**Walking spider robot kit: product brief**

**Who and why**
- Children from about 8 build a motorised toy spider and see how turning becomes walking.
- The spider stands on its own storage box and crawls on the spot, so it can't run off a desk.
- It is a cheap product: 60,000 a year. We make most of our own components and have a toolroom. New tooling is welcome where it saves labour; anything bought should be a stock item.

**What it does**
- Six side legs crawl and two front legs wave, at 50 to 90 cycles a minute.
- Each side foot sweeps at least 40 mm and stays at least 10 mm above the table.
- The front claws move at least 20 mm.

**Size and power**
- Built up, within 200 x 200 x 160 mm, legs at full reach.
- Under 300 g without cells.
- Two AA cells (IEC LR6), 3 V, not supplied; about 0.6 W running.

**Building**
- By hand, without tools, glue or solder. Units that need them arrive assembled.
- The legs must be in time at the first try, whichever way a child picks up the parts.
- It can be taken apart and rebuilt ten times.
- The box stores the loose parts.
- The box's top accepts our construction range: 5 mm pegs on a 12 mm grid.

**Safety and environment**
- Indoor use, dry, 10 to 35 °C.
- A child will hold a leg while it runs. Nothing may break or overheat.
- EN 71 and EN IEC 62115.

---

## What a held leg does to the drive

Moving the legs in the air takes little torque. The hard case is a child's hand on a foot, so I size the drive for a stall.

A stock 130-size motor gives about 3.5 mN·m per ampere. At 90:1, with 60 % assumed through four moulded stages, that is 0.19 N·m per ampere at the cranks. The motor idles at 0.15 A.

- At the 0.3 A that the fuse holds: 0.15 × 0.19 = 0.028 N·m.
- Blocked, at about 0.79 A behind cells, fuse and contacts: 0.64 × 0.19 = 0.12 N·m.

On the 5.5 mm crank, 0.12 N·m is 22 N at mid-stroke. A side foot reaches 15 mm above its pivot and 63.5 mm below it, so its toe pushes with 22 × 15 / 63.5 = 5 N. Near the ends of the stroke the forces rise, so the strength needs a test.

## One motor for eight legs

| Choice | Alternative | Why it loses |
|---|---|---|
| One motor, one crankshaft | A motor on each side | Nothing keeps the sides half a turn apart, and the stall current doubles |
| Crown gear and three spur stages | Worm on the motor | A single-start worm of 5 mm at module 0.5 is about one third efficient, and it locks when a child turns a leg |
| Feet in separate planes | All feet in one plane | Pivots are 29 mm apart and the toes sweep 50 mm, so the feet collide |
| Small eccentrics for the front legs | Drive from the 5.5 mm cranks | A 25° nod then needs a 25 mm lever, which fits neither into the 11.3 mm below the legs' pivot nor under the head above it |

The motor lies fore and aft. It is 15.1 mm over its flats and fits a case 15.4 mm wide inside. The ratios are 10:30, 12:36, 12:36 and 12:40, so 6,550 rpm becomes 73 rpm.

The last mesh carries 0.12 N·m / 10 mm = 12 N. With 3.5 mm of face, module 0.5 and a form factor of 0.25, the pinion sees 27 MPa, against acetal's yield of about 65 MPa; fatigue from repeated stalls is to be tested. The crown gear has little tooth overlap, so a boss and a pad behind it let it back away from the pinion by only 0.05 mm.

## Six feet that pass each other

Front and rear feet rock on fixed posts, and a 31.5 mm thigh joins the top of each to the crank pin. The middle foot rides on the crank pin, and its thigh runs to the front post. From these lengths the front and rear feet swing about 47°, so their toes sweep 50 mm; the middle toes sweep about 60 mm.

The blades start 67.5, 69.3 and 75 mm from the middle plane. The front foot clears the box by 1.5 mm, but leaning 1.5° on its post by only 0.2 mm at the lid's rim; if it rubs, its plane must move out. The middle foot clears the rear one by 3.5 mm. The middle thigh is cranked 5.1 mm inward; a flat one would need a post pin longer by that much.

Moulded fits let the feet lean. The middle foot has 0.2 mm of play over a 3.8 mm hub: 3°, or 3.3 mm at the toe. With the rear foot's lean added, the two can touch. Both faces are therefore bevelled at 20°, so that they slide past.

The legs hang on T-shaped heads. A foot passes its head only when turned about 90° from upright. In use it leans less than 13° one way and 35° the other.

## Timing that can't be built wrong

On a plain round shaft the child would have to set the cranks. I split the line into an output shaft, two extensions and two cranks, each joined by one flat. The flat lies toward the eccentric and a quarter turn from the crank pin. Identical pieces on both sides then put the eccentrics in step and the cranks half a turn apart.

The eccentrics move one action plate by 1.3 mm either way. It works on a 6.2 mm lever, so the front legs nod about 25° and the claws, some 67 mm out, move about 28 mm.

## The box as the building plate

The lid has 77 holes of 5 mm on the 12 mm grid. The chassis and leg bases use the same holes, with split pegs. Each prong is 1.25 mm thick, about 5 mm long and bends 0.2 mm: 1.5 × 1.25 × 0.2 / 5² = 1.5 % strain.

The lowest toe reaches 24.4 mm below the lid. A tub 38 mm high would do for the feet, but it leaves only 52 mm between floor ribs and lid collars, and the shell is 58 mm high over its pegs. So the tub is 45 mm high: that gives the shell 52 + 7 = 59 mm, and the toes 45 − 24.4 = 20.6 mm to the table.

With the tub off, a plain lid would let the spider crawl over a table, and so off a desk. The middle feet reach lower than the others, and I expect it would pitch by up to 15°. So four hollow props hang from the lid into the tub's corners and reach 30 mm below the lid. Outside the tub's walls they would meet the feet whenever a child turns the lid a quarter round. Without the tub the spider stands on them, and the lowest toe stays 30 − 24.4 = 5.6 mm above the table. That misses the brief's 10 mm: the props must reach 35 mm down, for which the tub has room.

## Materials and processes

At 360,000 feet a year, moulding suits every plastic piece.

| Pieces | Material | Process | What it asks of the shape |
|---|---|---|---|
| Tub | PP | Injection moulding | Draft; a slide under each catch |
| Lid, chassis, leg bases, shell, legs, fangs, beam, gear cases, battery holder with fuse cover, switch case and button | ABS | Injection moulding | Thin walls; windows under hooks in place of slides |
| Gears, action plate, connecting joints | Acetal | Injection moulding | Cored shafts, rounded tooth roots |
| Extensions, rings, cranks | PC | Injection moulding | Steps where core pins meet; slides for the cranks' barbs |
| Cell contacts | DC01 steel, nickel | Stamping, 0.3 mm strip | Tails that fold under the floor |
| Cell springs, terminals | Spring steel, nickel | Wire winding | One continuous wire |

Bought: motor, latching switch, resettable fuse, capacitor, 2 x 16 mm pins and 2.2 x 16 mm screws.

## Six leads without solder

Current runs from the cells through the fuse and switch to the motor. The 1.2 mm leads are soldered inside units closed at the factory, and each case squeezes them to 1.1 mm at its exit. The child pushes the stripped ends, in pairs, between the coils of three spring terminals in the lid. A wall between the two pole contacts rises to the holder's rim, so a straight wire can't bridge them.

## Order of building, and service

1. Lid on tub; then chassis, joints and leg bases.
2. Action plate and extensions on the gearbox, which then snaps into the chassis.
3. Cranks, beam and front legs.
4. Fangs on the shell, shell on the joints.
5. Side legs and the two crank pins.
6. Holder, switch, terminals and leads.

Cells change from above. The shell pulls off its joints. With the gearbox out and the extensions off, three screws open it.

## Check against the brief

| Target | Verdict |
|---|---|
| 200 x 200 x 160 mm | Met: about 173 wide, 172 long with legs at full reach, 147.5 high |
| Under 300 g | Estimated at 280 g from the pieces' volumes, with the leads; to be weighed |
| 3 V, 0.6 W | Two AA cells; 0.2 A × 3 V = 0.6 W is an estimate, to be tested |
| 50 to 90 cycles a minute | 73 by ratio; to be tested under load |
| Feet sweep 40 mm, clear table by 10 mm | Met on the tub: at least 50 mm and 20.6 mm; without it, 5.6 mm misses |
| Claws move 20 mm | About 28 mm, or 23 mm if the play in the action plate's eyes is lost, but 16 mm if the beam's and shaft's is too: to be measured, and the throw enlarged if short |
| No tools; timing | Timing met by the single flats; push forces to be tested |
| Ten rebuilds | To be tested, above all the barbs |
| 5 mm pegs, 12 mm grid | Grid met; the holes narrow to 4.9 mm, so the fit of the range's own pegs is to be tested |
| Box stores the loose parts | Met for the shell: 58 mm high over its pegs, against 59 mm between floor ribs and lid collars; packing the other parts round the shell has to be tried |
| Held leg | Blocked current exceeds the fuse's 0.6 A trip; trip time and strength to be tested. Just below it the motor heats with 0.6² × 2.6 Ω = 0.9 W for as long as it is held: to be tested, with a smaller fuse if too hot |
| 10 to 35 °C | The plastics soften only above 80 °C; the fuse is to be tried at both ends |
| EN 71, EN IEC 62115 | To be tested |
| Cheap | Not costed |

Weak spots that stay open:

- Held front legs are the worst load: 0.12 N·m on a 1.3 mm throw is about 93 N in the action plate at mid-stroke. The lever pins and eccentrics have to be worked out for it.
- The holder has no door; springy lips alone keep the cells in. If a drop frees them, it needs one.
- At the terminals only the coils hold the leads. If a light pull frees them, the lid needs a clip.

design.py (build123d, millimetres) builds the pieces and their assembly, and ends with product, the parts list, where each made piece names the folder of its shop programs. Its other words: bodies: what moves as one, the first standing still; joins: how the copies of a body hold; joints: a tree, each at 0 in the pose drawn; loops: pins that close a linkage; couples: gears, screws, belts and cables; cables: drawn only; order: each copy with the way it comes from, and how far; show: about six seconds of the product at work; yearly: how many are made in a year; spec: the ratings, loads, sizes and flows of such a product; drives: what moves each axis. Part 1 of 3:

FILE: design.py
"""Spider robot kit: one motor works six side legs and two front legs; it is built on the lid of its own box."""

import functools
import math

from build123d import *


DRAFT = 1  # degrees
FINE_DRAFT = 0.6  # ribs, bosses and bores
PLAY = 0.25  # running fits, on the diameter
GAP = 0.2  # between faces that pass each other
GRIP = 0.08  # press fits, on the diameter
FINE_GRIP = 0.03  # where a flat drives, and the fit only takes up the play
SLIP = 0.05  # latched pins in their sockets, on the diameter
LEAD_IN = 0.3
BEAD = 0.2  # barbs of the split pegs, on each side
PRONG = 1.25  # thickness of their prongs
LATCH_BARB = 0.3  # of the joints, cranks and fangs
SEAT_L = 3  # length over which a socket grips
LEAD = 1.2  # 26 AWG over its insulation
PINCH = 1.1  # what a lead is squeezed to where it leaves a case
WELD_RIDGE = (0.66, 0.35, 40)  # energy director of the ultrasonic welds: base, height, slope of its flanks
WELD_SEAM = (1.07, 0.12, 0)  # the layer that it melts into
EJECTOR = (3.4, 0.1)  # round marks on legs, toes and fangs: diameter, depth

# Box
BOX = 132
BOX_R = 7
TUB_H = 45  # so that the body shell goes between the floor ribs and the lid's collars
TUB_RIM = 130.4
TUB_WALL = 1.6
TUB_DRAFT = 1.3
THUMB = (20, 12.5, 9, 0.5)  # raised pad under the front and rear catch: top width, bottom width, height, rise
TUB_RIB = (1.3, 1.7, 5.5)  # behind each catch: thickness, depth at the rim and at the floor
FLOOR_RIB = 5  # height of these ribs where they run on across the floor
CATCH_W = 10
CATCH_H = 5  # inside the lid
CATCH_FACE = 64.9  # from the middle of the box
BARB = 0.95  # reaches 0.8 over the bar of the lid
BARB_PLAY = 0.3  # over the bar of the lid
LID_H = 26
LID_WALL = 1.7
LID_TOP = 2
BEVEL = 6
FIELD = 108  # raised field round the holes
FIELD_H = 0.3
FIELD_EAR = (51.5, 5.5)  # place, radius
PITCH = 12  # grid of the lid's holes
HOLE = 5
COLLAR_H = 3  # under each hole, so that the pegs have long prongs
WELL = (15, 3, 3)  # width, corner radius, depth
WELL_AT = 3 * PITCH
WELL_SLOT = (8, 2.5)
LATCH = (24.5, 18, 6, 64.6)  # recess over each catch: top width, bottom width, height of its sill, place of its floor
LATCH_BAR = 2.2
FLUTES = (-32.6, -23.3, 23.3, 32.6)
FLUTE = (5, 14, 55.5, 0.3)  # width, lower end, inner end, depth
PROP = (55, 8, 4.4, 30)  # the lid stands on these without the tub: place, diameter at the root, bore at the tip, length below the rim
DECK = TUB_H + LID_H

# Chassis and leg bases; heights from the deck
PLATE = 2
FLOOR = DECK + PLATE
PEG_L = LID_TOP + COLLAR_H  # to the barbs
CHASSIS_W = 52
CHASSIS_Y = (-53.5, 59.5)  # rear end
JOINTS = [(s * x * PITCH, y * PITCH) for x, y in ((1, -2), (2, 3)) for s in (-1, 1)]
JOINT_BOSS = 7.6
CHASSIS_PEGS = [(s * PITCH, y * PITCH) for y in (-1, 4) for s in (-1, 1)]
LUG_X = (12.8, 15.8)  # bearings of the beam
LUG_R = 4.4
YOKE_REST = (6, 1.2)  # under the action plate's small eyes until the front legs are on: length, height
CRADLE = (16, 1.8, 14, 5.1)  # ribs outside the extensions' flanges, which keep them on the shaft: width, thickness, height, radius of the notch
HOOK_Y = (9, 38)  # hooks that hold the gearbox
GUIDE_Y = (-3, 29)  # side stops of the gearbox
STOP = (2.8, 4.5, 0.15)  # its end stops: thickness, height, play
HOOK = (6, 1.3, 10, 0.6)  # width, thickness, height of the catch, barb
BASE_OUTLINE = [(26.3, -24), (37, -30), (47, -33.4), (59.5, -33.4), (59.5, -10), (56, -7), (56, 7), (59.5, 10), (59.5, 33.4), (45.6, 33.4), (44, 43), (30, 43), (30, 28), (26.3, 24)]
BASE_PEGS = [(x * PITCH, y * PITCH) for x in (3, 4) for y in (-1, 1)]
BASE_RIBS = (1, 3.6, 6.2)  # behind the front edge
POST_Y = 29
POST_Z = 93
POST_R = 3.7
POST_SIDE = [(46, 0), (59.5, 0), (61.5, 28), (53.5, 28)]  # x, height
POST_WALL = 1.5
UPRIGHT_X = (52, 54.6)
UPRIGHT_R = 7
UPRIGHT_RIB = (5.6, 1.3, 1.6, 13)  # on its inner face: y, width, depth, height

# Side legs: six planes from the box outward
SHAFT_Z = 89.5
CRANK_R = 5.5
CRANK_LEAN = 12  # of the right crank, from upright toward the rear
FOOT_T = 2.2
THIGH_T = 1.7
FOOT_TOP = 15
THIGH_L = 31.5
PIN = 3.8  # from a thigh through the top of its foot
PIVOT = 5  # on the posts and cranks
LEG_PLAY = 0.2  # on the diameter of both
END_PLAY = 0.1  # at each face along them; a foot leans 1.5 degrees on a post and 3 on a crank pin
KEY = (2.6, 8.2, 1.7)  # T-head: width, length, thickness
EYE_R = 5.8
FOOT_HUB = (7.8, 1.6)  # behind the pivot: diameter, length; it keeps the middle foot 3.5 clear of the rear one
FRONT_FOOT_X = 67.5
FRONT_THIGH_X = FRONT_FOOT_X + FOOT_T + END_PLAY
REAR_THIGH_X = FRONT_THIGH_X + THIGH_T + END_PLAY
REAR_FOOT_X = REAR_THIGH_X - END_PLAY - FOOT_T
MIDDLE_FOOT_X = REAR_THIGH_X + THIGH_T + END_PLAY + FOOT_HUB[1]
MIDDLE_THIGH_X = MIDDLE_FOOT_X + FOOT_T + END_PLAY
MIDDLE_EYE_X = 72.2  # of the middle thigh on the front post
THIGH_STEP = (MIDDLE_THIGH_X - MIDDLE_EYE_X, 15, 25)
THIGH_SPINE = (0.6, 1.2)  # makes the cranked thigh as strong as a flat one: inset, height where the crank starts
FOOT_SIDE = [(EYE_R, FOOT_TOP), (7.3, -3), (8.8, -8), (9.4, -22.5), (7.7, -23), (9.6, -45), (7, -49.3)]  # half width, height from the pivot
FOOT_EDGE = (0.6, 20)  # both faces are bevelled, so that feet which touch slide past each other: land, angle
TOE = (6, 5.2, 63.5, 1.6)  # half widths at root and tip, tip below the pivot, thickness
TOE_RIB = (4, 58.5)  # half width, point below the pivot
TOE_MARK = (0, -59.5)
LABEL = [(6.2, -15), (4.6, -25), (5.4, -41.5)]  # sunk field of the foot: half width, height
SINK = 0.3
WAIST = 4.6
JOINT_HEAD = (6.4, 4.3)  # diameter, length
JOINT_STUB = (3, 4.8)
JOINT_SHANK = MIDDLE_THIGH_X - FRONT_THIGH_X + END_PLAY
JOINT_TIP = (3.6, 6.6)  # diameter, depth of its socket
JOINT_PILOT = 1.8  # the shank goes so far into the socket, and takes the bending there
JOINT_PRONGS = (3.9, 1.6, 2.3)  # the far part of the tip: length to the barbs, slit, width of the barbs
JOINT_SEAT = JOINT_SHANK + JOINT_TIP[1]  # of the head over the deck
JOINT_CORE = 1.5

# Shaft line; places from the middle plane
# Every coupling has one flat and goes together one way only. The flats lie toward the eccentrics, a quarter turn from
# the crank pins: with the same pieces on both sides, the eccentrics are in step and the cranks half a turn apart.
SHAFT_D = 5.4
SHAFT_FLAT = 1.85  # from the axis
ECCENTRIC_LEAN = CRANK_LEAN + 90
SHAFT_END = 16.4
SOCKET_L = 6
EXTENSION_X = (SHAFT_END - SOCKET_L, 49)
EXTENSION_D = 8.8
EXTENSION_HEX = 7.7
RING_X = 39.3
RING = (13.4, 3)
THROW = 1.3  # eccentric for the front legs
ECCENTRIC_D = 12
FLANGE = (14, 1.3)  # outside the eccentric: diameter, thickness
JOURNAL = 6.2
CRANK_TUBE = 8.6
CRANK_WEB = (SEAT_L, 3.9)  # thickness, radius round the pin
CRANK_BOSS = 6.2  # behind the web, round the joint's prongs
CRANK_TAIL = (3.3, 2.2, 5, 1)  # two prongs that latch in the extension: width, thickness, length to the barbs, slit
CRANK_FACE = FRONT_THIGH_X - END_PLAY

# Front legs, (y, z) from the hub, and fangs
HUB = (-37.3, 84.3)
LIMB_X = 27.3
LIMB_T = 2.2
HUB_R = 7.4
KNEE = (-18.5, 16.3, 6.6)
ANKLE = (-40.2, 14, 4.7)
LIMB_ARM = [(-0.5, 7), (-13.5, 18.5), (-22.5, 21.3), (-30.5, 19.3), (-39, 18.6), (-39, 10), (-21.5, 11.2), (-6.5, -3.3)]
LIMB_SHIN = [(-43.5, 18.3), (-50.5, 13), (-63, 6.3), (-62.6, 3.6), (-59.5, 2.4), (-54.5, 2.4), (-47, 6.5), (-40.5, 9.6)]
LIMB_CLAW = [(-54.7, 3), (-56.8, -2.5), (-58.2, -8.3), (-60.8, -11.4), (-64.2, -12.3), (-66.6, -10.2), (-66.2, -6.2), (-64.4, -1.3), (-63, 6)]
LIMB_RIDGES = [((-43.5, 15.8), (-61.3, 5.6)), ((-43, 13), (-59, 4.1))]
LIMB_RIM = [(-25.5, 18.9), (-30.5, 17.9), (-36.5, 17.4)]  # ridge from knee to ankle
LIMB_MARK = (-62.3, -6.6)
LIMB_COLLAR = (11.6, 1.2)  # on the inside of the hub: diameter, height
KNEE_FACETS = 10
LIMB_BOSS = 7.2
LEVER = (1.9, -5.9)  # pin that enters the action plate
LEVER_PIN = 3.8
BEAM_D = 5.2
BEAM_SQUARE = (3.6, 0.6)  # across flats, corner radius
BEAM_SLIT = (1.4, 4)  # width, depth behind the barbs
BEAM_POCKET = (22, 1.5, 1.6)  # length, width, web
SOCKET_STEP = 3  # from the middle of the leg to the step that the barbs catch
BEAM_END = LIMB_X + LIMB_T / 2 - SOCKET_STEP
YOKE_X = (16.8, 18.8)  # cheeks of the action plate
YOKE_RIM = 1.6
YOKE_SHANK = 5
YOKE_BRIDGE = (15.8, 19, 2)  # from, to, thickness; it stays 1.1 clear of the gear case
FANG_X = 18.6
FANG_T = 2
CHEEK_Y = -44.7  # the wall that the fangs clip on, at the floor
FANG_ROOT = (12, 5.2, 1.7)  # the clip: height, width, front of its outer jaw from the wall
FANG_WEB = 5  # height of the web between the jaws, which lies in a slot of the wall
FANG_LEAF = (1.1, 0.25, 10.5)  # inner, springy jaw: thickness, gap to the wall, height at which it presses
FANG_PAD = (LATCH_BARB + 0.05, 9.4)  # on the wall, for the outer jaw's barb: rise, height
FANG_ARM = [(-46, 0), (-48.5, 0), (-60, 9), (-60, 18), (-57, 17), (-46.4, 12), (-46, 12)]  # y, height over the floor
FANG_MARK = (-73.6, 3.6)
FANG_PLATE = [(-56.3, 14), (-57.5, 17.6), (-60, 19), (-62.5, 19), (-69, 15.8), (-73, 14), (-72.8, 8.8), (-69, 6.2), (-67.7, 6.4), (-65, 9.3), (-62.5, 10), (-59, 9.4), (-57, 11)]
FANG_CLAW = [(-68.8, 7), (-71.3, 1.2), (-73.3, -2.8), (-75.2, -3.8), (-76.8, -1.6), (-77.6, 3), (-76.2, 8), (-74.6, 13.2)]
FANG_RIDGE = [(-62.3, 17), (-62.5, 14.3), (-71.3, 11.3), (-71.3, 8.8)]

# Body shell; heights from the floor
WALL = 1.6
SHELL_DRAFT = 1.5
DOME = (26, 18.5, 32)  # y and height of its centre, radius
DOME_FRONT_R = 88
DOME_FOOT = 25
HOOD = (17, -6.5, 38.7, -13, 4.5)  # centre and radius of its arc, front and rear end
SKIRT = (33.5, 28, 29.5, 16)  # half width, corner radius, height, front end of the flank panel
SKIRT_FRONT = (32.7, 17, 4, 14)  # radius; x, y and radius of its front corners
SKIRT_SLOPE = (9, 17)  # where the ledge starts to fall, angle
COLLAR = (24, 18.3, -15)  # height of its axis, radius, front end
NECK = (20.5, 17.6, -22)
STUDS = [(-10.8, 36.6), (-5.6, 38.4), (0, 39), (5.6, 38.4), (10.8, 36.6)]  # x, top
STUD_Y = -18.6
# Rounded blocks: edge radius, then each face as a point, its heading from the front and its rise, in degrees
FACE_POINT, FACE_RISE = (0, -29.4, 37.6), 55
HEAD = (2.2, [((0, -24, 38.4), 0, 90), (FACE_POINT, 0, FACE_RISE), ((0, -50, 0), 0, SHELL_DRAFT), ((0, -23.5, 36), 180, 30), ((0, -14, 0), 180, SHELL_DRAFT), ((14.2, -27.6, 37.5), 64, 25), ((20.5, -25, 0), 77.5, SHELL_DRAFT)])
CHEEKS = (2.5, [((24.4, -30, 0), 90, SHELL_DRAFT), ((0, CHEEK_Y, 0), 0, SHELL_DRAFT), ((0, -27, 28.6), 0, 82), ((0, -43.5, 22.5), 0, 62), ((0, -23, 28.5), 180, 40), ((0, -12, 0), 180, SHELL_DRAFT)])
SHOULDERS = (2, [((25.8, -10, 0), 90, SHELL_DRAFT), ((0, -23, 0), 0, SHELL_DRAFT), ((0, 0, 26.3), 0, 90), ((0, 10, 0), 180, SHELL_DRAFT)])
JAW = (4.8, [((5.7, -50, 0), 90, DRAFT), ((0, -60.3, 0), 0, DRAFT), ((0, -50, 24.8), 0, 90), ((0, -52.5, 25.4), 0, 60), ((0, -38, 0), 180, DRAFT)])
JAW_X = 7
POST_TOP = 52.2
TOWER = (1.9, [((7.4, 0, POST_TOP), 90, SHELL_DRAFT), ((0, -10.4, POST_TOP), 0, SHELL_DRAFT), ((0, 10.4, POST_TOP), 180, SHELL_DRAFT), ((0, 0, POST_TOP), 0, 90)])
FACE_FIELD = [(-11.4, -29), (-9.2, -45.6), (9.2, -45.6), (11.4, -29)]
FACE_FRAME = (1.3, 0.6)  # width, height
GROOVE = (1.2, 0.5)  # width, depth
SEAMS = [[(10.6, 50), (10.6, 3.6), (5.4, -1.2), (5.4, -12)], [(0, 0.6), (3.4, 0.6), (2.6, -3), (0, -3)], [(20, -9), (23.4, 4)], [(21, -4.2), (34, -5.6)], [(22.4, 0), (34, -0.8)]]
SLATS = range(-38, 60, 9)  # grooves on the flanks, degrees from the side toward the rear
SLAT_FROM = 26
TUNNEL = (7.3, 32.5)  # radius, end
LIMB_SLOT = (-36.9, 4.5)  # y, radius
LEAD_SLOT = (2.6, 22)  # radius, height
SOCKET_D = 5.4  # tubes that grip the joints' plain stubs
SOCKET_SLIT = (1.4, 5)  # width, length
POST_D = 7.6
POST_L = 20  # down into the dome
POST_RIB = (5.2, 2, 9)  # inside the outer post: reach, thickness, height
PEG = 4  # on the posts for holder and switch
PEG_SEAT = 5  # from the post to the barbs

# Battery holder; open at the top, for two cells IEC LR6 (AA), 14.5 x 50.5, which are not supplied
HOLDER_Y = 15.5
HOLDER_Z = 131.4
HOLDER = (57.6, 33.2, 16.1)
HOLDER_WALL = 1.4
HOLDER_RIM = (59, 34.4, 2)
HOLDER_BILGE = 6
FINGER_NOTCH = (28, 22.5, 2)  # top width, bottom width, depth
HOLDER_PANEL = 16
CELL_LIP = (14.25, 12.8, 13.4)  # on each panel, over the cell's middle: y and height of its edge, inner side of the window under it
HOLDER_FEET = (-2, 21)
HOLDER_FOOT_D = 6.8
BAY_Y = 7.85
CELL_Z = 8.7
DIVIDER = (1.1, 15.3)  # higher than the contacts, so that no straight wire lies on both poles
FUSE_BOX = (-21.1, 15, 21.4, 5)  # x, length, width, depth
FUSE_RIB = (-15.6, 2.4, 0.5)  # on the box's sides: x, width, rise
LEAD_GAP = (2.8, -0.6)  # way out of the box for both leads: width, top
COVER_T = 1.2  # with the seam of its weld
COVER_FACE = COVER_T - WELD_SEAM[1]
STRIP = 0.3
CONTACT = (11, 11.5, 2.2)  # width, height, corner radius
TAIL = (2.4, 6.2)  # width, length
TAIL_R = 0.4
DIMPLE = (3, 0.8)
CLASP = (6, 1.6, 0.95, 45)  # strap over the spring's tail: length, width, height as lanced, angle
CONTACT_SLOT = 0.7
SPRING_WIRE = 0.5
CELL_SPRING = (3.9, 0.2, 8, 2.2)  # first radius, step for each half turn, half turns, pitch
FUSE = (7.4, 3.1)  # diameter, thickness
FUSE_LEGS = ((2.55, 4.3), (-2.55, 4.5))  # y, length
FUSE_AT = (-19.2, BAY_Y - FUSE_LEGS[0][0], -2.1)

# Switch
SWITCH_Y = 41
SWITCH_Z = 123.6
SWITCH_CASE = (30, 12, 14.6)
SWITCH_WALL = 1.2
SWITCH_FEET = (-10, 10)
SWITCH_SEAT = 5
SWITCH = (8.5, 8.2, 12.5, 3.3, 2.5)  # width, height, top of its stem, stem, travel
LEAD_EXIT = 8.4
LEAD_OUT = COVER_T + LEAD_EXIT + LEAD / 2 + 0.2 - PINCH / 2  # over the underside of the base
SWITCH_PINS = (2.5, 5)
BUTTON = (5.8, 3.1, 1.4)  # diameter, height, socket
NOTCH = (0.9, 0.3, 0.12)  # in the stem, for its cap: below the top, radius, depth

# Spring terminals
TERMINALS = [(x * PITCH, 4 * PITCH) for x in (-3, 3, 4)]
TERMINAL_WIRE = 0.6
TERMINAL_COILS = [(5.2, 1), (5, 8), (5.4, 15)]  # outer diameter and turns: under the lid, in its hole, above it
TERMINAL_NICKEL = 0.005
TERMINAL_PITCH = TERMINAL_WIRE + 2 * TERMINAL_NICKEL  # coil on coil; the wire is drawn without its plating
TERMINAL_TENSION = 2  # N, wound in; with the spread of a turn, a 0.4 core is pinched with over 4 N
TERMINAL_Z = DECK - PEG_L - 1.3 * TERMINAL_PITCH - 0.2  # of the wire's lower end

# Gearbox
MODULE = 0.5
PRESSURE_ANGLE = 20
SHIFT = 0.2
THINNING = 0.05  # each tooth, for backlash
STUB = 0.04  # off the pinions' tips
ROOT_ROUND = 0.15  # height of the arc at the bottom of each gap
MOTOR_TEETH, CROWN_TEETH, PINION_TEETH, WHEEL_TEETH, OUTPUT_TEETH = 10, 30, 12, 36, 40
RATIO = CROWN_TEETH / MOTOR_TEETH * (WHEEL_TEETH / PINION_TEETH) ** 2 * OUTPUT_TEETH / PINION_TEETH
CROWN_TOOTH = [(7.2, 0.88, 0.45), (8.7, 1.4, 0.28)]  # radius, width at root and tip
CROWN_X = (-4.8, -3.3, -2.2)  # back, root and tip of the teeth
CROWN_PLAY = 0.05  # to the boss and the pad that the teeth press it against; contact ratio 1.24 there
CROWN_PAD = (7, 8.6, 3)  # behind the mesh: from and to radius, width
WHEEL_X = (-1.8, 0.6, 3)  # planes of the second, third and output wheel
WHEEL_T = 2
OUTPUT_T = 3.5  # about 30 MPa in the last teeth when the motor stalls
GEAR_HUB = 4.4
GEAR_PIN = (2, 16)
PIN_SHIFTS = (0, 0, 1.6)  # toward the left; the third pin reaches into a boss outside the case
GEAR_BORE = 2.12
CROWN_AT = (12.4, 85)
SECOND_LEAN = 2.5  # of the line from the crown gear to the second gear
MOTOR = (20.1, 15.1, 25, 5, 3)  # size 130: diameter, flats, length, end cap, terminals
MOTOR_SHAFT = (2, 9)
MOTOR_BOSS = (6.1, 1.6)
MOTOR_TAB_Z = 6.6
MOTOR_Y = CROWN_AT[0] + 13.1
MOTOR_RPM = 6550
PINION_GRIP = 0.05
PINION_X = (3, 7.5)  # from the motor's face
CASE_HALF = 9.2
CASE_WALL = 1.5
HOOK_X = CASE_HALF + HOOK[3] + 0.5
CASE_Y = (-12.4, MOTOR_Y + MOTOR[2] + GAP + CASE_WALL)
TAB_HOOD = (4.1, 9.3, 4.7, 1.25)  # over the motor's terminals: length, half height, half width, wall
CASE_SCREWS = [(-8.4, 77), (25.5, 104), (48.2, 99.4)]
SCREW = (2.2, 16)
SCREW_BOSS = 5.6
SCREW_WEBS = [(225, 1.5), (15, 2.5), (60, 1)]  # lean and length of the web that ties each boss to a wall

LOW = (Align.CENTER, Align.CENTER, Align.MIN)
HIGH = (Align.CENTER, Align.CENTER, Align.MAX)


def slope(angle):
    return math.tan(math.radians(angle))


def toward(point, length, lean):
    """The (y, z) that lies so far from a point, leaning from upright toward the rear."""
    return point[0] + length * math.sin(math.radians(lean)), point[1] + length * math.cos(math.radians(lean))


def lean_of(start, end):
    return math.degrees(math.atan2(end[0] - start[0], end[1] - start[1]))


def elbow(a, reach_a, b, reach_b):
    """The upper joint of two links that start at a and b."""
    span = math.dist(a, b)
    angle = math.degrees(math.acos((reach_a**2 + span**2 - reach_b**2) / (2 * reach_a * span)))
    return max((toward(a, reach_a, lean_of(a, b) + way * angle) for way in (-1, 1)), key=lambda p: p[1])


SHAFT_AT = (0, SHAFT_Z)
GEAR_SPAN = MODULE * (PINION_TEETH + WHEEL_TEETH) / 2
SECOND_AT = toward(CROWN_AT, GEAR_SPAN, SECOND_LEAN)
THIRD_AT = elbow(SECOND_AT, GEAR_SPAN, SHAFT_AT, MODULE * (PINION_TEETH + OUTPUT_TEETH) / 2)
COMPOUND_L = WHEEL_X[2] + OUTPUT_T + GAP - WHEEL_X[1]
GEARS = [(CROWN_AT, CROWN_X[0], WHEEL_X[1] - GAP), *((at, x, x + COMPOUND_L) for at, x in zip((SECOND_AT, THIRD_AT), WHEEL_X))]  # axis, both faces
OUTPUT_COLLAR = WHEEL_X[2] + OUTPUT_T + 0.3
ECCENTRIC_AT = toward(SHAFT_AT, THROW, ECCENTRIC_LEAN)
LEVER_AT = (HUB[0] + LEVER[0], HUB[1] + LEVER[1])
YOKE_L = round(math.dist(ECCENTRIC_AT, LEVER_AT), 2)
CONTACT_X = HOLDER[0] / 2 - HOLDER_WALL - (HOLDER[2] - HOLDER_RIM[2] - CELL_Z) * slope(FINE_DRAFT)


# Features that several pieces share


def taper(d, start, end, at=(0, 0), angle=FINE_DRAFT, mode=Mode.ADD):
    """A round boss or cored hole along z, d across at start and drafted toward end."""
    length = abs(end - start)
    return add(Solid.make_cone(d / 2, d / 2 - length * slope(angle), length, Plane((*at, start), z_dir=(0, 0, end - start))), mode=mode)


def rod(d, start, end, at=(0, 0), mode=Mode.ADD):
    """A short seat or pin along z, without draft."""
    return add(Solid.make_cylinder(d / 2, abs(end - start), Plane((*at, min(start, end)))), mode=mode)


def peg(d, start, end, at=(0, 0), lead_in=LEAD_IN):
    """A pin with a lead-in at its end."""
    neck = end - math.copysign(lead_in, end - start)
    rod(d, start, neck, at)
    taper(d, neck, end, at, 45)


def barbed_peg(d, start, end, at):
    """A peg for a hole d that runs from start to end and has the same draft; behind it a barb stands out toward +y and -y."""
    way = math.copysign(1, end - start)
    crest, head = end + way * (BEAD + 0.05), d - 2 * abs(end - start) * slope(FINE_DRAFT) - 0.04
    taper(d + GRIP, start, crest, at)
    for s in (-1, 1):
        centre = (at[0], at[1] + s * (BEAD + 0.02))
        taper(head, crest, crest - way * 0.4, centre, 45)
        taper(head, crest, crest + way * 0.9, centre, 22)


def peg_slit(d, start, end, at):
    """The slit that lets a barbed peg spring; it comes through the wall behind the peg, at start."""
    half, tip = (d + GRIP) / 2 - PRONG, end + math.copysign(1.5, end - start)
    with BuildPart(mode=Mode.PRIVATE) as slit:
        taper(d + 0.34, start, tip, at)
        rib((at[0] - d, at[0] + d), (at[1] - half, at[1] + half), start, tip, mode=Mode.INTERSECT)
    return slit.part


def mouth(d, face, way, at=(0, 0)):
    """The lead-in of a hole that runs from a face along z (way = 1) or against it (way = -1)."""
    taper(d + 2 * LEAD_IN, face, face + way * (LEAD_IN + 0.1), at, 45, Mode.SUBTRACT)


def eye(d, inner, face, at, beyond=1):
    """A bearing along x through (y, z), from inner out past a face, where it has a lead-in."""
    way, r, flare = math.copysign(1, face - inner), d / 2, LEAD_IN + 0.1
    profile = [(inner, 0), (inner, r), (face - way * flare, r), (face + way * 0.1, r + flare + 0.1), (face + way * beyond, r + flare + 0.1), (face + way * beyond, 0)]
    return Pos(0, *at) * Solid.revolve(Face(Wire.make_polygon(profile)), 360, Axis.X)


def rib(x, y, start, end, angle=FINE_DRAFT, mode=Mode.ADD):
    """A rib or pocket over the ranges x and y at start, drafted toward end."""
    with BuildSketch(Plane((sum(x) / 2, sum(y) / 2, start), x_dir=(1, 0, 0), z_dir=(0, 0, end - start))) as root:
        Rectangle(abs(x[1] - x[0]), abs(y[1] - y[0]))
    return extrude(root.sketch, abs(end - start), taper=angle, mode=mode)


def outline(points):
    """A face through the points, whichever way round they run."""
    turn = sum(a[0] * b[1] - a[1] * b[0] for a, b in zip(points, [*points[1:], points[0]]))
    return Polygon(*(points if turn > 0 else points[::-1]), align=None)


def stroke(points, width):
    """A line of round-ended slots through the points."""
    for a, b in zip(points, points[1:]):
        with Locations(((a[0] + b[0]) / 2, (a[1] + b[1]) / 2)):
            SlotCenterToCenter(math.dist(a, b), width, rotation=90 - lean_of(a, b))


def belt(circles):
    """The face inside a band stretched round circles (x, y, radius), given anticlockwise."""
    runs = []
    for (x, y, r), (u, v, s) in zip(circles, [*circles[1:], circles[0]]):
        out = math.atan2(v - y, u - x) - math.acos((r - s) / math.hypot(u - x, v - y))
        runs.append((out, (x + r * math.cos(out), y + r * math.sin(out)), (u + s * math.cos(out), v + s * math.sin(out))))
    edges = []
    for (x, y, r), before, after in zip(circles, [runs[-1], *runs], runs):
        middle = before[0] + (after[0] - before[0]) % math.tau / 2
        edges += [Edge.make_three_point_arc(before[2], (x + r * math.cos(middle), y + r * math.sin(middle)), after[1]), Edge.make_line(*after[1:])]
    return Face(Wire(edges))


def arch(middle, height, r, bottom, angle=DRAFT):
    """A round-topped face with drafted sides; height is that of its centre."""
    a = math.radians(angle)
    dx, top = r * math.cos(a), height + r * math.sin(a)
    foot = dx + (top - bottom) * math.tan(a)
    corners = [(middle - dx, top), (middle - foot, bottom), (middle + foot, bottom), (middle + dx, top)]
    return Face(Wire([*(Edge.make_line(p, q) for p, q in zip(corners, corners[1:])), Edge.make_three_point_arc(corners[3], (middle, height + r), corners[0])]))


def flatted(extra, root, tip, turn=0, mode=Mode.ADD):
    """A spigot or socket of the shaft line along z: round with one flat, toward +y unless turned, and parallel at its tip."""
    way = math.copysign(1, root - tip)
    with BuildSketch(mode=Mode.PRIVATE) as section:
        Circle((SHAFT_D + extra) / 2)
        with Locations((0, SHAFT_FLAT + extra / 2)):
            Rectangle(SHAFT_D, SHAFT_D, align=(Align.CENTER, Align.MIN), mode=Mode.SUBTRACT)
    face = Plane.XY.offset(tip) * Rot(0, 0, turn) * section.face()
    face = face if way > 0 else -face
    extrude(face, SEAT_L, mode=mode)
    extrude(Pos(0, 0, way * SEAT_L) * face, abs(root - tip) - SEAT_L, taper=-FINE_DRAFT, mode=mode)


def joint_socket(face, at):
    """The hole for a connecting joint, down from a face: a seat for its shank, and a bore behind which the barbs open."""
    rod(JOINT_TIP[0] + SLIP, face, face - JOINT_TIP[1], at, Mode.SUBTRACT)
    rod(PIVOT + SLIP, face, face - JOINT_PILOT + SLIP / 2, at, Mode.SUBTRACT)
    taper(PIVOT + SLIP, face - JOINT_PILOT + SLIP / 2, face - JOINT_PILOT - 1, at, 45, Mode.SUBTRACT)


def weld_ridge(welded, length, width, corner, z, gaps):
    """An energy director or its seam on a face at z, along a rounded rectangle; it leaves out the gaps (x range, half width) for the leads."""
    base, height, flank = WELD_SEAM if welded else WELD_RIDGE
    with BuildPart(mode=Mode.PRIVATE) as ridge:
        for side, mode in ((1, Mode.ADD), (-1, Mode.SUBTRACT)):
            with BuildSketch(Plane.XY.offset(z)) as foot:
                RectangleRounded(length + side * base, width + side * base, corner + side * base / 2)
            extrude(foot.sketch, height, taper=side * flank, mode=mode)
        for x, half in gaps:
            rib(x, (-half, half), z, z + 1, 0, Mode.SUBTRACT)
    return ridge.part


def keyhole(d, turn=0):
    """The hole that passes over a T-head and then runs on its pin d."""
    with BuildSketch(mode=Mode.PRIVATE) as hole:
        Circle((d + LEG_PLAY) / 2)
        SlotOverall(KEY[1] + 2 * GAP, KEY[0] + PLAY, rotation=turn)
    return hole.sketch


def key_head(d):
    with BuildSketch(mode=Mode.PRIVATE) as head:
        Circle(d / 2)
        SlotOverall(KEY[1], KEY[0], rotation=90)
    return head.sketch


def teeth(count, shift):
    """An involute gear's section, with a tooth on +x."""
    angle = math.radians(PRESSURE_ANGLE)
    pitch = MODULE * count / 2
    base, root, tip = pitch * math.cos(angle), pitch - MODULE * (1.25 - shift), pitch + MODULE * (1 + shift) - STUB * (shift > 0)
    involute = lambda a: math.tan(a) - a
    half = lambda r: (math.pi / 2 + 2 * shift * math.tan(angle) - THINNING / MODULE) / count + involute(angle) - involute(math.acos(min(base / r, 1)))
    spot = lambda r, a: (r * math.cos(a), r * math.sin(a))
    foot = root + ROOT_ROUND
    low = max(base, foot)
    edges = []
    for k in range(count):
        a, step = k * math.tau / count, math.tau / count
        rising, falling = ([spot(r, a + way * half(r)) for r in (low, (low + tip) / 2, tip)] for way in (-1, 1))
        if low > foot:
            edges += [Edge.make_line(spot(foot, a - half(low)), rising[0]), Edge.make_line(falling[0], spot(foot, a + half(low)))]
        edges += [Edge.make_three_point_arc(*rising), Edge.make_line(rising[2], falling[2]), Edge.make_three_point_arc(*falling[::-1])]
        edges.append(Edge.make_three_point_arc(spot(foot, a + half(low)), spot(root, a + step / 2), spot(foot, a + step - half(low))))
    face = Face(Wire(edges))
    return face if face.normal_at().Z > 0 else -face


# Box


def make_tub():
    inside, (thick, top_depth, foot_depth) = TUB_RIM / 2 - TUB_WALL, TUB_RIB
    with BuildPart() as catch:
        with BuildSketch(Plane.YZ):
            barb = TUB_H + LATCH_BAR + BARB_PLAY
            outline([(inside, TUB_H - 1), (CATCH_FACE, TUB_H - 1), (CATCH_FACE, barb), (CATCH_FACE + BARB, barb), (CATCH_FACE + BARB, barb + 0.5), (CATCH_FACE, TUB_H + CATCH_H), (inside + 0.1, TUB_H + CATCH_H)])
        extrude(amount=CATCH_W / 2, both=True)
        rib((-CATCH_W / 2, CATCH_W / 2), (0, BOX + 1), TUB_H - 1, TUB_H + CATCH_H, DRAFT, Mode.INTERSECT)
    with BuildPart() as thumb:
        with BuildSketch(Plane((0, TUB_RIM / 2, TUB_H), x_dir=(1, 0, 0), z_dir=(0, -1, slope(TUB_DRAFT)))) as pad:
            outline([(-THUMB[0] / 2, 1), (-THUMB[1] / 2, -THUMB[2]), (THUMB[1] / 2, -THUMB[2]), (THUMB[0] / 2, 1)])
            fillet(pad.vertices().group_by(Axis.Y)[0], 2)
        extrude(amount=THUMB[3], both=True)
        split(bisect_by=Plane.XY.offset(TUB_H), keep=Keep.BOTTOM)
    with BuildPart() as stiffener:
        with BuildSketch(Plane.YZ):
            wall, floor = inside - TUB_H * slope(TUB_DRAFT), TUB_WALL + FLOOR_RIB
            outline([(0, 1), (wall + 0.5, 1), (inside + 0.5, TUB_H + CATCH_H - 1), (inside - 0.3, TUB_H + CATCH_H - 1), (inside - top_depth, TUB_H), (wall - foot_depth, floor + 3), (wall - foot_depth - 6, floor), (0, floor)])
        extrude(amount=thick, both=True)
        rib((-thick / 2 - 0.3, thick / 2 + 0.3), (-1, BOX), 0, TUB_H + CATCH_H, 0.5, Mode.INTERSECT)
    with BuildPart() as tub:
        with BuildSketch(Plane((0, 0, TUB_H), z_dir=(0, 0, -1))):
            RectangleRounded(TUB_RIM, TUB_RIM, BOX_R - 0.8)
        extrude(amount=TUB_H, taper=TUB_DRAFT)
        fillet(tub.edges().group_by(Axis.Z)[0], 1.2)
        with BuildSketch(Plane((0, 0, TUB_H), z_dir=(0, 0, -1))):
            RectangleRounded(2 * inside, 2 * inside, BOX_R - 0.8 - TUB_WALL)
        room = extrude(amount=TUB_H - TUB_WALL, taper=TUB_DRAFT, mode=Mode.PRIVATE).solid()
        add(room.fillet(0.5, room.edges().group_by(Axis.Z)[0]), mode=Mode.SUBTRACT)
        with PolarLocations(0, 2):
            add(thumb.part)
        with PolarLocations(0, 4):
            add(stiffener.part)
            add(catch.part)
    return tub.part


def lid_form(side, top):
    """The lid's bevelled block, so far inside its sides and under its top."""
    knee = LID_H - BEVEL - 0.4 * side
    inset = lambda z: side + min(z, knee) * slope(FINE_DRAFT) + max(z - knee, 0)
    with BuildPart(mode=Mode.PRIVATE) as form:
        for z in (0, knee, LID_H - top):
            with BuildSketch(Plane.XY.offset(z)):
                RectangleRounded(BOX - 2 * inset(z), BOX - 2 * inset(z), max(BOX_R - inset(z), 0.6))
        loft(ruled=True)
    return form.part


WELLS = [(x * WELL_AT, y * WELL_AT) for x in (-1, 1) for y in (-1, 1)]
LID_HOLES = [(x * PITCH, y * PITCH) for x in range(-4, 5) for y in range(-4, 5) if (x * PITCH, y * PITCH) not in WELLS]


def make_lid():
    half, under = BOX / 2, LID_H - LID_TOP
    floor = Plane((0, LATCH[3], LATCH[2]), x_dir=(-1, 0, 0), z_dir=(0, 1, slope(FINE_DRAFT)))
    with BuildPart() as pad:
        with BuildSketch(floor):
            top, bottom, sill = LATCH[0] / 2 + 1.2, LATCH[1] / 2 + 0.6, CATCH_H + GAP - LATCH[2]
            outline([(-top, LID_H - BEVEL), (-bottom, sill), (bottom, sill), (top, LID_H - BEVEL)])
        extrude(amount=LID_WALL, both=True)
        add(lid_form(LID_WALL / 2, LID_TOP / 2), mode=Mode.INTERSECT)
    with BuildPart() as flutes:
        with BuildSketch(Plane.XZ.offset(-half - 1)):
            with Locations(*[(x, LID_H + FLUTE[1]) for x in FLUTES]):
                add(arch(0, LID_H - FLUTE[0] / 2, FLUTE[0] / 2, 0), rotation=180)
        extrude(amount=half + 1 - FLUTE[2])
        with BuildSketch():
            with Locations(*[(x, half) for x in FLUTES]):
                SlotOverall(2 * (half - FLUTE[2]), FLUTE[0] + 0.6, rotation=90)
        extrude(amount=LID_H + 1, mode=Mode.INTERSECT)
        add(lid_form(FLUTE[3], FIELD_H + FLUTE[3]), mode=Mode.SUBTRACT)
    with BuildPart() as latch:
        with BuildSketch(floor) as recess:
            outline([(-LATCH[0] / 2, LID_H - BEVEL - 3), (-LATCH[1] / 2, 0), (LATCH[1] / 2, 0), (LATCH[0] / 2, LID_H - BEVEL - 3)])
            fillet(recess.vertices().group_by(Axis.Y)[0], 3)
            with Locations((0, (LATCH_BAR - LATCH[2]) / 2)):
                Rectangle(CATCH_W + 2 * PLAY, LATCH[2] - LATCH_BAR)
        extrude(amount=3)
        rib((-CATCH_W / 2 - PLAY - 0.1, CATCH_W / 2 + PLAY + 0.1), (half - 4, CATCH_FACE + 0.15), 0, CATCH_H + GAP)
    with BuildPart() as lid:
        add(lid_form(0, FIELD_H))
        with BuildSketch(Plane.XY.offset(LID_H - FIELD_H)):
            Rectangle(FIELD, FIELD)
            with GridLocations(2 * FIELD_EAR[0], 2 * FIELD_EAR[0], 2, 2):
                Circle(FIELD_EAR[1])
        extrude(amount=FIELD_H)
        add(lid_form(LID_WALL, LID_TOP), mode=Mode.SUBTRACT)
        with PolarLocations(0, 4):
            add(pad.part)
            add(flutes.part, mode=Mode.SUBTRACT)
            add(latch.part, mode=Mode.SUBTRACT)
        with Locations(*LID_HOLES):
            taper(HOLE + 2.4, under, under - COLLAR_H, angle=DRAFT)
        place, root, bore, length = PROP
        with GridLocations(2 * place, 2 * place, 2, 2):
            taper(root, under, -length, angle=0.5)
            taper(bore, -length, under, angle=0.5, mode=Mode.SUBTRACT)
        with BuildSketch(Plane((0, 0, under), z_dir=(0, 0, -1))):
            with Locations(*WELLS):
                RectangleRounded(WELL[0] + 3, WELL[0] + 3, WELL[1] + 1.5)
        extrude(amount=WELL[2] + 1.5 - LID_TOP, taper=DRAFT)
        with BuildSketch(Plane((0, 0, LID_H), z_dir=(0, 0, -1))):
            with Locations(*WELLS):
                RectangleRounded(WELL[0], WELL[0], WELL[1])
        extrude(amount=WELL[2], taper=3, mode=Mode.SUBTRACT)
        with BuildSketch(Plane.XY.offset(LID_H)):
            with Locations(*WELLS):
                SlotOverall(*WELL_SLOT)
        extrude(amount=-BEVEL, mode=Mode.SUBTRACT)
        with Locations(*LID_HOLES):
            taper(HOLE, LID_H, LID_H - BEVEL, mode=Mode.SUBTRACT)
            mouth(HOLE, LID_H, -1)
    return lid.part


# Chassis and leg bases


def beam_bearing(s, beyond=1):
    return eye(BEAM_D + PLAY, s * (LUG_X[0] - 1), s * LUG_X[1], (HUB[0], HUB[1] - DECK), beyond)


def crank_bearing(s, beyond=1):
    return eye(JOURNAL + PLAY, s * (UPRIGHT_X[0] - 1), s * UPRIGHT_X[1], (0, SHAFT_Z - DECK), beyond)


def cradle(s):
    width, thick, height, notch = CRADLE
    inner, top = YOKE_X[1] + GAP + FLANGE[1] + 0.15, PLATE + height
    with BuildPart(mode=Mode.PRIVATE) as keeper:
        rib((s * inner, s * (inner + thick)), (-width / 2, width / 2), PLATE, top)
        chamfer(keeper.edges().group_by(Axis.Z)[-1].sort_by(lambda e: abs(e.center().X))[0], 0.6)
        with Locations((s * inner, 0, SHAFT_Z - DECK)):
            Cylinder(notch, 4 * thick, rotation=(0, 90, 0), mode=Mode.SUBTRACT)
    return keeper.part


def make_chassis():
    width, thick, height, _ = HOOK
    side, hub = HOOK_X, HUB[1] - DECK
    with BuildPart() as chassis:
        with BuildSketch():
            with Locations((0, sum(CHASSIS_Y) / 2)):
                SlotOverall(CHASSIS_Y[1] - CHASSIS_Y[0], CHASSIS_W, rotation=90)
            with Locations((0, CHASSIS_Y[0] + 20)):
                RectangleRounded(CHASSIS_W, 33, 14)
            with Locations(*JOINTS):
                Circle(JOINT_BOSS / 2 + 1.5)
        extrude(amount=PLATE, taper=DRAFT)
        for at in JOINTS:
            taper(JOINT_BOSS, PLATE, JOINT_TIP[1], at)
            taper(JOINT_BOSS + 1, PLATE, PLATE + 0.6, at, 45)
            joint_socket(JOINT_TIP[1], at)  # the barbs open in the lid's hole below
        for at in CHASSIS_PEGS:
            barbed_peg(HOLE, 0, -PEG_L, at)
            add(peg_slit(HOLE, PLATE, -PEG_L, at), mode=Mode.SUBTRACT)
        stop_t, stop_h, play = STOP
        rib((-CASE_HALF + 2, CASE_HALF - 2), (CASE_Y[0] - play, CASE_Y[0] - play - stop_t), PLATE, PLATE + stop_h)
        for s in (-1, 1):
            rib((s * (TAB_HOOD[2] + 0.4), s * (CASE_HALF - 0.6)), (CASE_Y[1] + play, CASE_Y[1] + play + stop_t), PLATE, PLATE + stop_h)
            rib((s * (LUG_X[0] + 0.3), s * (LUG_X[0] + 1.8)), (HUB[0], JOINTS[0][1] - 2.2), PLATE, JOINT_TIP[1] - 0.8)  # ties the beam's bearing to a boss
            rib((s * YOKE_X[0], s * YOKE_X[1]), (LEVER_AT[0] - YOKE_REST[0] / 2, LEVER_AT[0] + YOKE_REST[0] / 2), PLATE, PLATE + YOKE_REST[1])
            add(cradle(s))
            for y in GUIDE_Y:
                rib((s * (CASE_HALF + play), s * (CASE_HALF + play + 1.4)), (y - 2.5, y + 2.5), PLATE, PLATE + 3.5)
            for y in HOOK_Y:
                top = PLATE + height
                with BuildSketch(Plane.XZ.offset(-y)):
                    outline([(s * x, z) for x, z in [(side, PLATE), (side + thick + 0.3, PLATE), (side + thick, top + 2.6), (side + 0.4, top + 2.6), (CASE_HALF + 0.1, top + 0.6), (CASE_HALF + 0.1, top), (side - 0.12, top)]])
                blade = extrude(amount=width / 2, both=True, mode=Mode.PRIVATE)
                add(blade & rib((-20, 20), (y - width / 2, y + width / 2), PLATE, top + 3, mode=Mode.PRIVATE))
                rib((s * (CASE_HALF - 1), s * side), (y - width / 2 - 0.3, y + width / 2 + 0.3), 0, PLATE, 0, Mode.SUBTRACT)  # window under the barb
            with BuildSketch(Plane.YZ.offset(s * sum(LUG_X) / 2)):
                add(arch(HUB[0], hub, LUG_R, PLATE, 2))
            lug = extrude(amount=2, both=True, mode=Mode.PRIVATE)
            add(lug & rib((s * LUG_X[0], s * (LUG_X[1] + 0.1)), (HUB[0] - 9, HUB[0] + 9), PLATE, hub + LUG_R + 1, mode=Mode.PRIVATE))
            add(beam_bearing(s), mode=Mode.SUBTRACT)
    return chassis.part


def make_leg_base_left():
    pivot = POST_Z - DECK
    with BuildPart() as post:
        with BuildSketch(Plane.YZ.offset(POST_SIDE[0][0] - 1)):
            add(arch(0, pivot, POST_R, 0, 0.8))
        extrude(amount=20)
        with BuildSketch(Plane.XZ):
            outline(POST_SIDE)
        extrude(amount=2 * POST_R, both=True, mode=Mode.INTERSECT)
        fillet(post.faces().sort_by(Axis.X)[0].edges().filter_by(lambda e: e.center().Z > 1), 1.6)
    with BuildPart() as hollow:
        with BuildSketch(Plane.XZ):
            outline([(POST_SIDE[0][0] + POST_WALL + 0.4, 0), (POST_SIDE[1][0] - POST_WALL, 0), (POST_SIDE[1][0] - POST_WALL - 0.3, pivot + 1.4), (POST_SIDE[3][0] + 0.8, pivot + 1.4)])
        extrude(amount=POST_R, both=True)
        rib((40, 70), (POST_WALL - POST_R - 0.2, POST_R - POST_WALL + 0.2), 0, pivot + 2, DRAFT, Mode.INTERSECT)
    with BuildPart() as base:
        with BuildSketch() as plan:
            outline(BASE_OUTLINE)
            fillet(plan.vertices().filter_by(lambda v: v.X < UPRIGHT_X[0] and v.Y > POST_Y + 5), 4)
            fillet(plan.vertices().filter_by(lambda v: 30 < v.X < UPRIGHT_X[0] and v.Y < 0), 20)
        extrude(amount=PLATE)
        with BuildSketch(Plane.XY.offset(PLATE)):
            for back in BASE_RIBS:
                stroke([(x + dx, y + back - dx / 2) for (x, y), dx in zip(BASE_OUTLINE, (2, 0, -1.6))], 1.2)
        extrude(amount=0.7)
        with Locations((0, -POST_Y), (0, POST_Y)):
            add(post.part)
            add(hollow.part, mode=Mode.SUBTRACT)
        for y, foot, links in ((-POST_Y, FRONT_FOOT_X, [(MIDDLE_EYE_X, THIGH_T)]), (POST_Y, REAR_FOOT_X, [])):
            links = [(foot - FOOT_HUB[1], FOOT_HUB[1] + FOOT_T), *links]  # inner face and length of each link on the pin
            shoulder = links[0][0] - END_PLAY
            end = sum(links[-1]) + END_PLAY + KEY[2]
            across = lambda x: Plane((x, y, pivot), x_dir=(0, 1, 0), z_dir=(1, 0, 0))
            extrude(across(POST_SIDE[1][0]) * Face(Wire.make_circle(POST_R - 0.15)), shoulder - POST_SIDE[1][0])
            extrude(across(shoulder) * Face(Wire.make_circle(PIVOT / 2 + LEAD_IN)), LEAD_IN + 0.1, taper=45)
            extrude(across(shoulder) * Face(Wire.make_circle(PIVOT / 2)), end - shoulder - 1)
            # Each link runs in a neck of its own, behind wings that its keyhole passes only when it is turned up
            for link, stop in zip(links, [*(x - END_PLAY for x, _ in links[1:]), end - 0.5]):
                extrude(across(sum(link) + END_PLAY) * key_head(PIVOT), stop - sum(link) - END_PLAY)
            extrude(across(end - 0.5) * key_head(PIVOT), 0.5, taper=45)
            with BuildSketch(Plane.XZ.offset(-y)):
                outline([(POST_SIDE[1][0], pivot - 7), (POST_SIDE[2][0] + 2.4, pivot - 2.4), (POST_SIDE[2][0] + 2.4, pivot - 1.5), (POST_SIDE[1][0], pivot - 1.5)])  # blend under the arm
            extrude(amount=POST_R - 0.8, both=True)
            rib((POST_SIDE[2][0] + 0.3, shoulder - POST_WALL), (y - 1.7, y + 1.7), pivot - 2 * POST_R, pivot + 1.4, DRAFT, Mode.SUBTRACT)
        with BuildSketch(Plane.YZ.offset(sum(UPRIGHT_X) / 2)):
            add(arch(0, SHAFT_Z - DECK, UPRIGHT_R, PLATE, 4))
        upright = extrude(amount=3, both=True, mode=Mode.PRIVATE)
        add(upright & rib((UPRIGHT_X[0] - 0.2, UPRIGHT_X[1] + 0.2), (-12, 12), PLATE, SHAFT_Z - DECK + UPRIGHT_R + 1, mode=Mode.PRIVATE))
        add(crank_bearing(1), mode=Mode.SUBTRACT)
        y, width, depth, height = UPRIGHT_RIB
        for s in (-1, 1):
            rib((UPRIGHT_X[0] - depth, UPRIGHT_X[0] + 1), (s * (y - width / 2), s * (y + width / 2)), PLATE, PLATE + height, 0.5)
        for at in BASE_PEGS:
            barbed_peg(HOLE, 0, -PEG_L, at)
            add(peg_slit(HOLE, PLATE, -PEG_L, at), mode=Mode.SUBTRACT)
    return base.part


def make_leg_base_right():
    with BuildPart() as base:
        add(mirror(make_leg_base_left(), Plane.YZ, mode=Mode.PRIVATE))
    return base.part


def joint_core():
    """The slit between the joint's prongs, and the cored hole behind it."""
    (length, slit, _), end = JOINT_PRONGS, -JOINT_SEAT - 2
    root = length - JOINT_SEAT
    blade = Face(Wire.make_polygon([(end, -slit / 2 - 0.06), (root, -slit / 2), (root, slit / 2), (end, slit / 2 + 0.06)]))
    depth = JOINT_HEAD[1] - 1.5 - root
    pin = Solid.make_cone(JOINT_CORE / 2, JOINT_CORE / 2 - depth * slope(0.5), depth, Plane.YZ.offset(root))
    return Solid.extrude(Pos(0, 0, -JOINT_TIP[0] / 2 - 0.5) * blade, (0, 0, JOINT_TIP[0] + 1)) + pin


def make_connecting_joint():
    """Along x, from the underside of its head. The shank bears the load; the prongs only latch."""
    (head_d, head), (stub_d, stub), r = JOINT_HEAD, JOINT_STUB, JOINT_TIP[0] / 2
    catch, crest = -JOINT_SEAT, r + SLIP / 2 + LATCH_BARB
    end = catch - 1.5
    with BuildPart() as barbs:
        with BuildSketch():
            outline([(catch, 0), (catch, r), (catch - crest + r, crest), (catch - 0.5, crest), (end, r - 0.2), (end, 0)])
        revolve(axis=Axis.X)
        Box(4 * JOINT_SEAT, head_d, JOINT_PRONGS[2], mode=Mode.INTERSECT)
    with BuildPart() as joint:
        with BuildSketch() as profile:
            cone, seat = PIVOT / 2 - r, -JOINT_SHANK - JOINT_PILOT
            outline([(catch, 0), (catch, r), (seat - cone, r), (seat, PIVOT / 2), (0, PIVOT / 2), (0, head_d / 2), (head, head_d / 2), (head, stub_d / 2), (head + stub, stub_d / 2), (head + stub, 0)])
            fillet(profile.vertices().filter_by(lambda v: v.X > head - 0.1 and v.Y > stub_d), 0.9)
            fillet(profile.vertices().filter_by(lambda v: v.X > head + 1 and v.Y > 1), 1.1)
        revolve(axis=Axis.X)
        add(barbs.part)
        add(joint_core(), mode=Mode.SUBTRACT)
    return joint.part

# Side legs


def make_foot():
    (root, tip, length, thick), (land, angle) = TOE, FOOT_EDGE
    heel, middle = FOOT_SIDE[-1][1], Plane.XY.offset(FOOT_T / 2)
    both_sides = lambda side: [*side, *[(-x, y) for x, y in side[::-1]]]
    with BuildPart() as bevels:
        edge = [(2 * EYE_R, FOOT_TOP + 2 * EYE_R), (2 * EYE_R, 0), *FOOT_SIDE[2:], (FOOT_SIDE[-1][0], heel - 1)]
        for z in (-0.1, FOOT_T / 2, FOOT_T + 0.1):
            inset = (abs(z - FOOT_T / 2) - land / 2) / slope(angle)
            with BuildSketch(Plane.XY.offset(z)):
                outline(both_sides([(x - inset, y) for x, y in edge]))
        loft(ruled=True)
    with BuildPart() as foot:
        with BuildSketch(middle) as blade:
            outline(both_sides(FOOT_SIDE))
            with Locations((0, FOOT_TOP)):
                Circle(EYE_R)
            fillet(blade.vertices().filter_by(lambda v: v.Y < 0), 0.6)
        extrude(amount=FOOT_T / 2, both=True, taper=3)
        add(bevels.part, mode=Mode.INTERSECT)
        with BuildSketch(middle) as toe:
            outline(both_sides([(root, heel + 3), (tip, -length)]))
            fillet(toe.vertices().group_by(Axis.Y)[0], 4.2)
        extrude(amount=land / 2, both=True)
        for s in (-1, 1):
            face = Pos(0, 0, s * land / 2) * toe.face()
            extrude(middle * (face if s > 0 else -face), (thick - land) / 2, taper=90 - angle)
        with BuildSketch(Plane.XY.offset((FOOT_T + thick) / 2)):
            outline(both_sides([(TOE_RIB[0], heel + 1), (0.7, -TOE_RIB[1])]))
        extrude(amount=(FOOT_T - thick) / 2 - 0.02, taper=35)
        with BuildSketch(Plane.XY.offset(FOOT_T)):
            outline(both_sides(LABEL))
            for r, y in (LABEL[0], LABEL[-1]):
                with Locations((0, y)):
                    Circle(r)
        extrude(amount=-SINK, mode=Mode.SUBTRACT)
        rod(EJECTOR[0] - 0.6, 0, (FOOT_T - thick) / 2 + EJECTOR[1], TOE_MARK, Mode.SUBTRACT)
        taper(FOOT_HUB[0], 0, -FOOT_HUB[1], angle=DRAFT)
        with BuildSketch(Plane.XY.offset(FOOT_T)):
            add(keyhole(PIVOT))
            with Locations((0, FOOT_TOP)):
                add(keyhole(PIN, 90))
        extrude(amount=-FOOT_T - FOOT_HUB[1], mode=Mode.SUBTRACT)
        mouth(PIVOT + LEG_PLAY - 0.1, -FOOT_HUB[1], 1)
    return foot.part


def thigh_outline(inset):
    r, flare = EYE_R - inset, math.radians(24)
    x, y = r * math.cos(flare), r * math.sin(flare)
    with BuildSketch(mode=Mode.PRIVATE) as shape:
        with BuildLine():
            ThreePointArc((x, -y), (0, r), (-x, -y))
            ThreePointArc((-x, -y), (inset - WAIST / 2, -THIGH_L / 2), (-x, y - THIGH_L))
            ThreePointArc((-x, y - THIGH_L), (0, -THIGH_L - r), (x, y - THIGH_L))
            ThreePointArc((x, y - THIGH_L), (WAIST / 2 - inset, -THIGH_L / 2), (x, -y))
        make_face()
    return shape.sketch


THIGH_NECK = FOOT_T + 2 * END_PLAY


def thigh_layer(step, low, high, reach=EYE_R + 1):
    """What lies between two heights over the back of a thigh that is cranked by step."""
    _, start, end = THIGH_STEP
    with BuildLine(Plane.YZ.offset(-reach), mode=Mode.PRIVATE) as back:
        if step:
            FilletPolyline((reach, low), (-start, low), (-end, low - step), (-THIGH_L - reach, low - step), radius=8)
        else:
            Line((reach, low), (-THIGH_L - reach, low))
    under = back.wire()
    over = Pos(0, 0, high - low) * under
    side = Face(Wire([*under.edges(), *over.edges(), *(Edge.make_line(under @ t, over @ t) for t in (0, 1))]))
    return Solid.extrude(side, (2 * reach, 0, 0))


def thigh_spine(step):
    (inset, height), low = THIGH_SPINE, THIGH_T - SINK
    with BuildPart(mode=Mode.PRIVATE) as spine:
        with BuildSketch(Plane.YZ):
            with BuildLine():
                back = ThreePointArc((1.3 - EYE_R, low), (-THIGH_STEP[1], THIGH_T + height), (EYE_R - THIGH_L - 1, low - step))
                Polyline(back @ 1, (1.3 - EYE_R, low - step), back @ 0)
            make_face()
        extrude(amount=EYE_R, both=True)
        extrude(thigh_outline(inset), THIGH_L, both=True, mode=Mode.INTERSECT)
        add(thigh_layer(step, THIGH_T / 2, THIGH_T + step), mode=Mode.INTERSECT)
    return spine.part


def thigh_link(step):
    with BuildPart(mode=Mode.PRIVATE) as field:
        with BuildSketch(Plane.XY.offset(THIGH_T)):
            if not step:
                add(thigh_outline(1))
                with Locations((0, 0), (0, -THIGH_L)):
                    Circle(EYE_R - 0.5, mode=Mode.SUBTRACT)
            Circle(EYE_R - 1.3)
            Circle(PIN / 2, mode=Mode.SUBTRACT)
        extrude(amount=-THIGH_T - step)
        add(thigh_layer(step, THIGH_T - SINK, THIGH_T + 1), mode=Mode.INTERSECT)
    with BuildPart(mode=Mode.PRIVATE) as thigh:
        extrude(Pos(0, 0, -step) * thigh_outline(0), THIGH_T + step, dir=(0, 0, 1))
        add(thigh_layer(step, 0, THIGH_T), mode=Mode.INTERSECT)
        face = thigh.faces().filter_by(lambda f: f.normal_at().Z > 0.5)
        fillet(face.edges().filter_by(GeomType.LINE, reverse=True), 0.3)
        add(field.part, mode=Mode.SUBTRACT)
        if step:
            add(thigh_spine(step))
        with BuildSketch(Plane.XY.offset(THIGH_T)):
            SlotOverall(KEY[1] + 2 * GAP, KEY[0] + PLAY, rotation=90)  # windows through which the wings of the T-head are formed
            Circle(PIN / 2, mode=Mode.SUBTRACT)
            with Locations((0, -THIGH_L)):
                add(keyhole(PIVOT, 90))
        extrude(amount=-THIGH_T - step, mode=Mode.SUBTRACT)
        mouth(PIVOT + LEG_PLAY - 0.1, THIGH_T - step, -1, (0, -THIGH_L))
        rod(PIN, 0, -THIGH_NECK)
        with BuildSketch(Plane.XY.offset(-THIGH_NECK)):
            add(key_head(PIN))
        extrude(amount=-KEY[2], taper=5)
        taper(1.6, THIGH_T, -1, mode=Mode.SUBTRACT)
    return thigh.part


def make_thigh():
    with BuildPart() as thigh:
        add(thigh_link(0))
    return thigh.part


def make_middle_thigh():
    with BuildPart() as thigh:
        add(thigh_link(THIGH_STEP[0]))
    return thigh.part


# Shaft line; each piece stands along z, from its face nearest the gearbox


CATCH_Z = EXTENSION_X[1] - EXTENSION_X[0] - SOCKET_L - CRANK_TAIL[2]  # the step in the extension that the crank's barbs catch


def make_shaft_extension():
    (start, end), (tail_w, tail_t, _, _) = EXTENSION_X, CRANK_TAIL
    cam, flange, ring, length = YOKE_X[0] - GAP - start, YOKE_X[1] + GAP - start, RING_X - start, end - start
    with BuildPart() as extension:
        taper(EXTENSION_D, cam, 0, angle=DRAFT)
        taper(ECCENTRIC_D + 0.04, flange, cam, (0, THROW), DRAFT)
        taper(ECCENTRIC_D + 0.04 - 2 * (flange - cam) * slope(DRAFT), cam, cam - 1.2, (0, THROW), 35)  # leads it into the action plate
        taper(FLANGE[0], flange, flange + FLANGE[1], (0, THROW), DRAFT)
        taper(EXTENSION_D + 0.55, flange + FLANGE[1], ring)
        with BuildSketch(Plane.XY.offset(ring)):
            RegularPolygon(EXTENSION_HEX / 2, 6, major_radius=False)
        extrude(amount=length - ring, taper=0.5)
        chamfer(extension.edges().group_by(Axis.Z)[-1], 0.2)
        for face, way in ((0, 1), (length, -1)):
            flatted(0, face, face + way * SOCKET_L, mode=Mode.SUBTRACT)
            mouth(SHAFT_D + 0.1, face, way)
        with BuildSketch(Plane.XY.offset(SOCKET_L)):
            RectangleRounded(tail_w + 2 * LATCH_BARB + 0.75, tail_t + 0.7, 0.5)
        extrude(amount=CATCH_Z - SOCKET_L, taper=0.5, mode=Mode.SUBTRACT)
        half_w, half_t = (tail_w + SLIP) / 2, tail_t / 2 + SLIP
        rib((-half_w, half_w), (-half_t, half_t), CATCH_Z, length - SOCKET_L, -FINE_DRAFT, Mode.SUBTRACT)
    return extension.part


def make_ring():
    d, width = RING
    with BuildPart() as ring:
        rod(d, 0, width)
        fillet(ring.edges().filter_by(GeomType.CIRCLE), 0.4)
        with BuildSketch(Plane.XY.offset(width)):
            Circle(d / 2 - 1.1)
        extrude(amount=-0.6, mode=Mode.SUBTRACT)
        with BuildSketch():
            RegularPolygon((EXTENSION_HEX - 2 * FINE_GRIP) / 2, 6, major_radius=False)
        extrude(amount=width, mode=Mode.SUBTRACT)
    return ring.part


CRANK_X = EXTENSION_X[1] - SOCKET_L
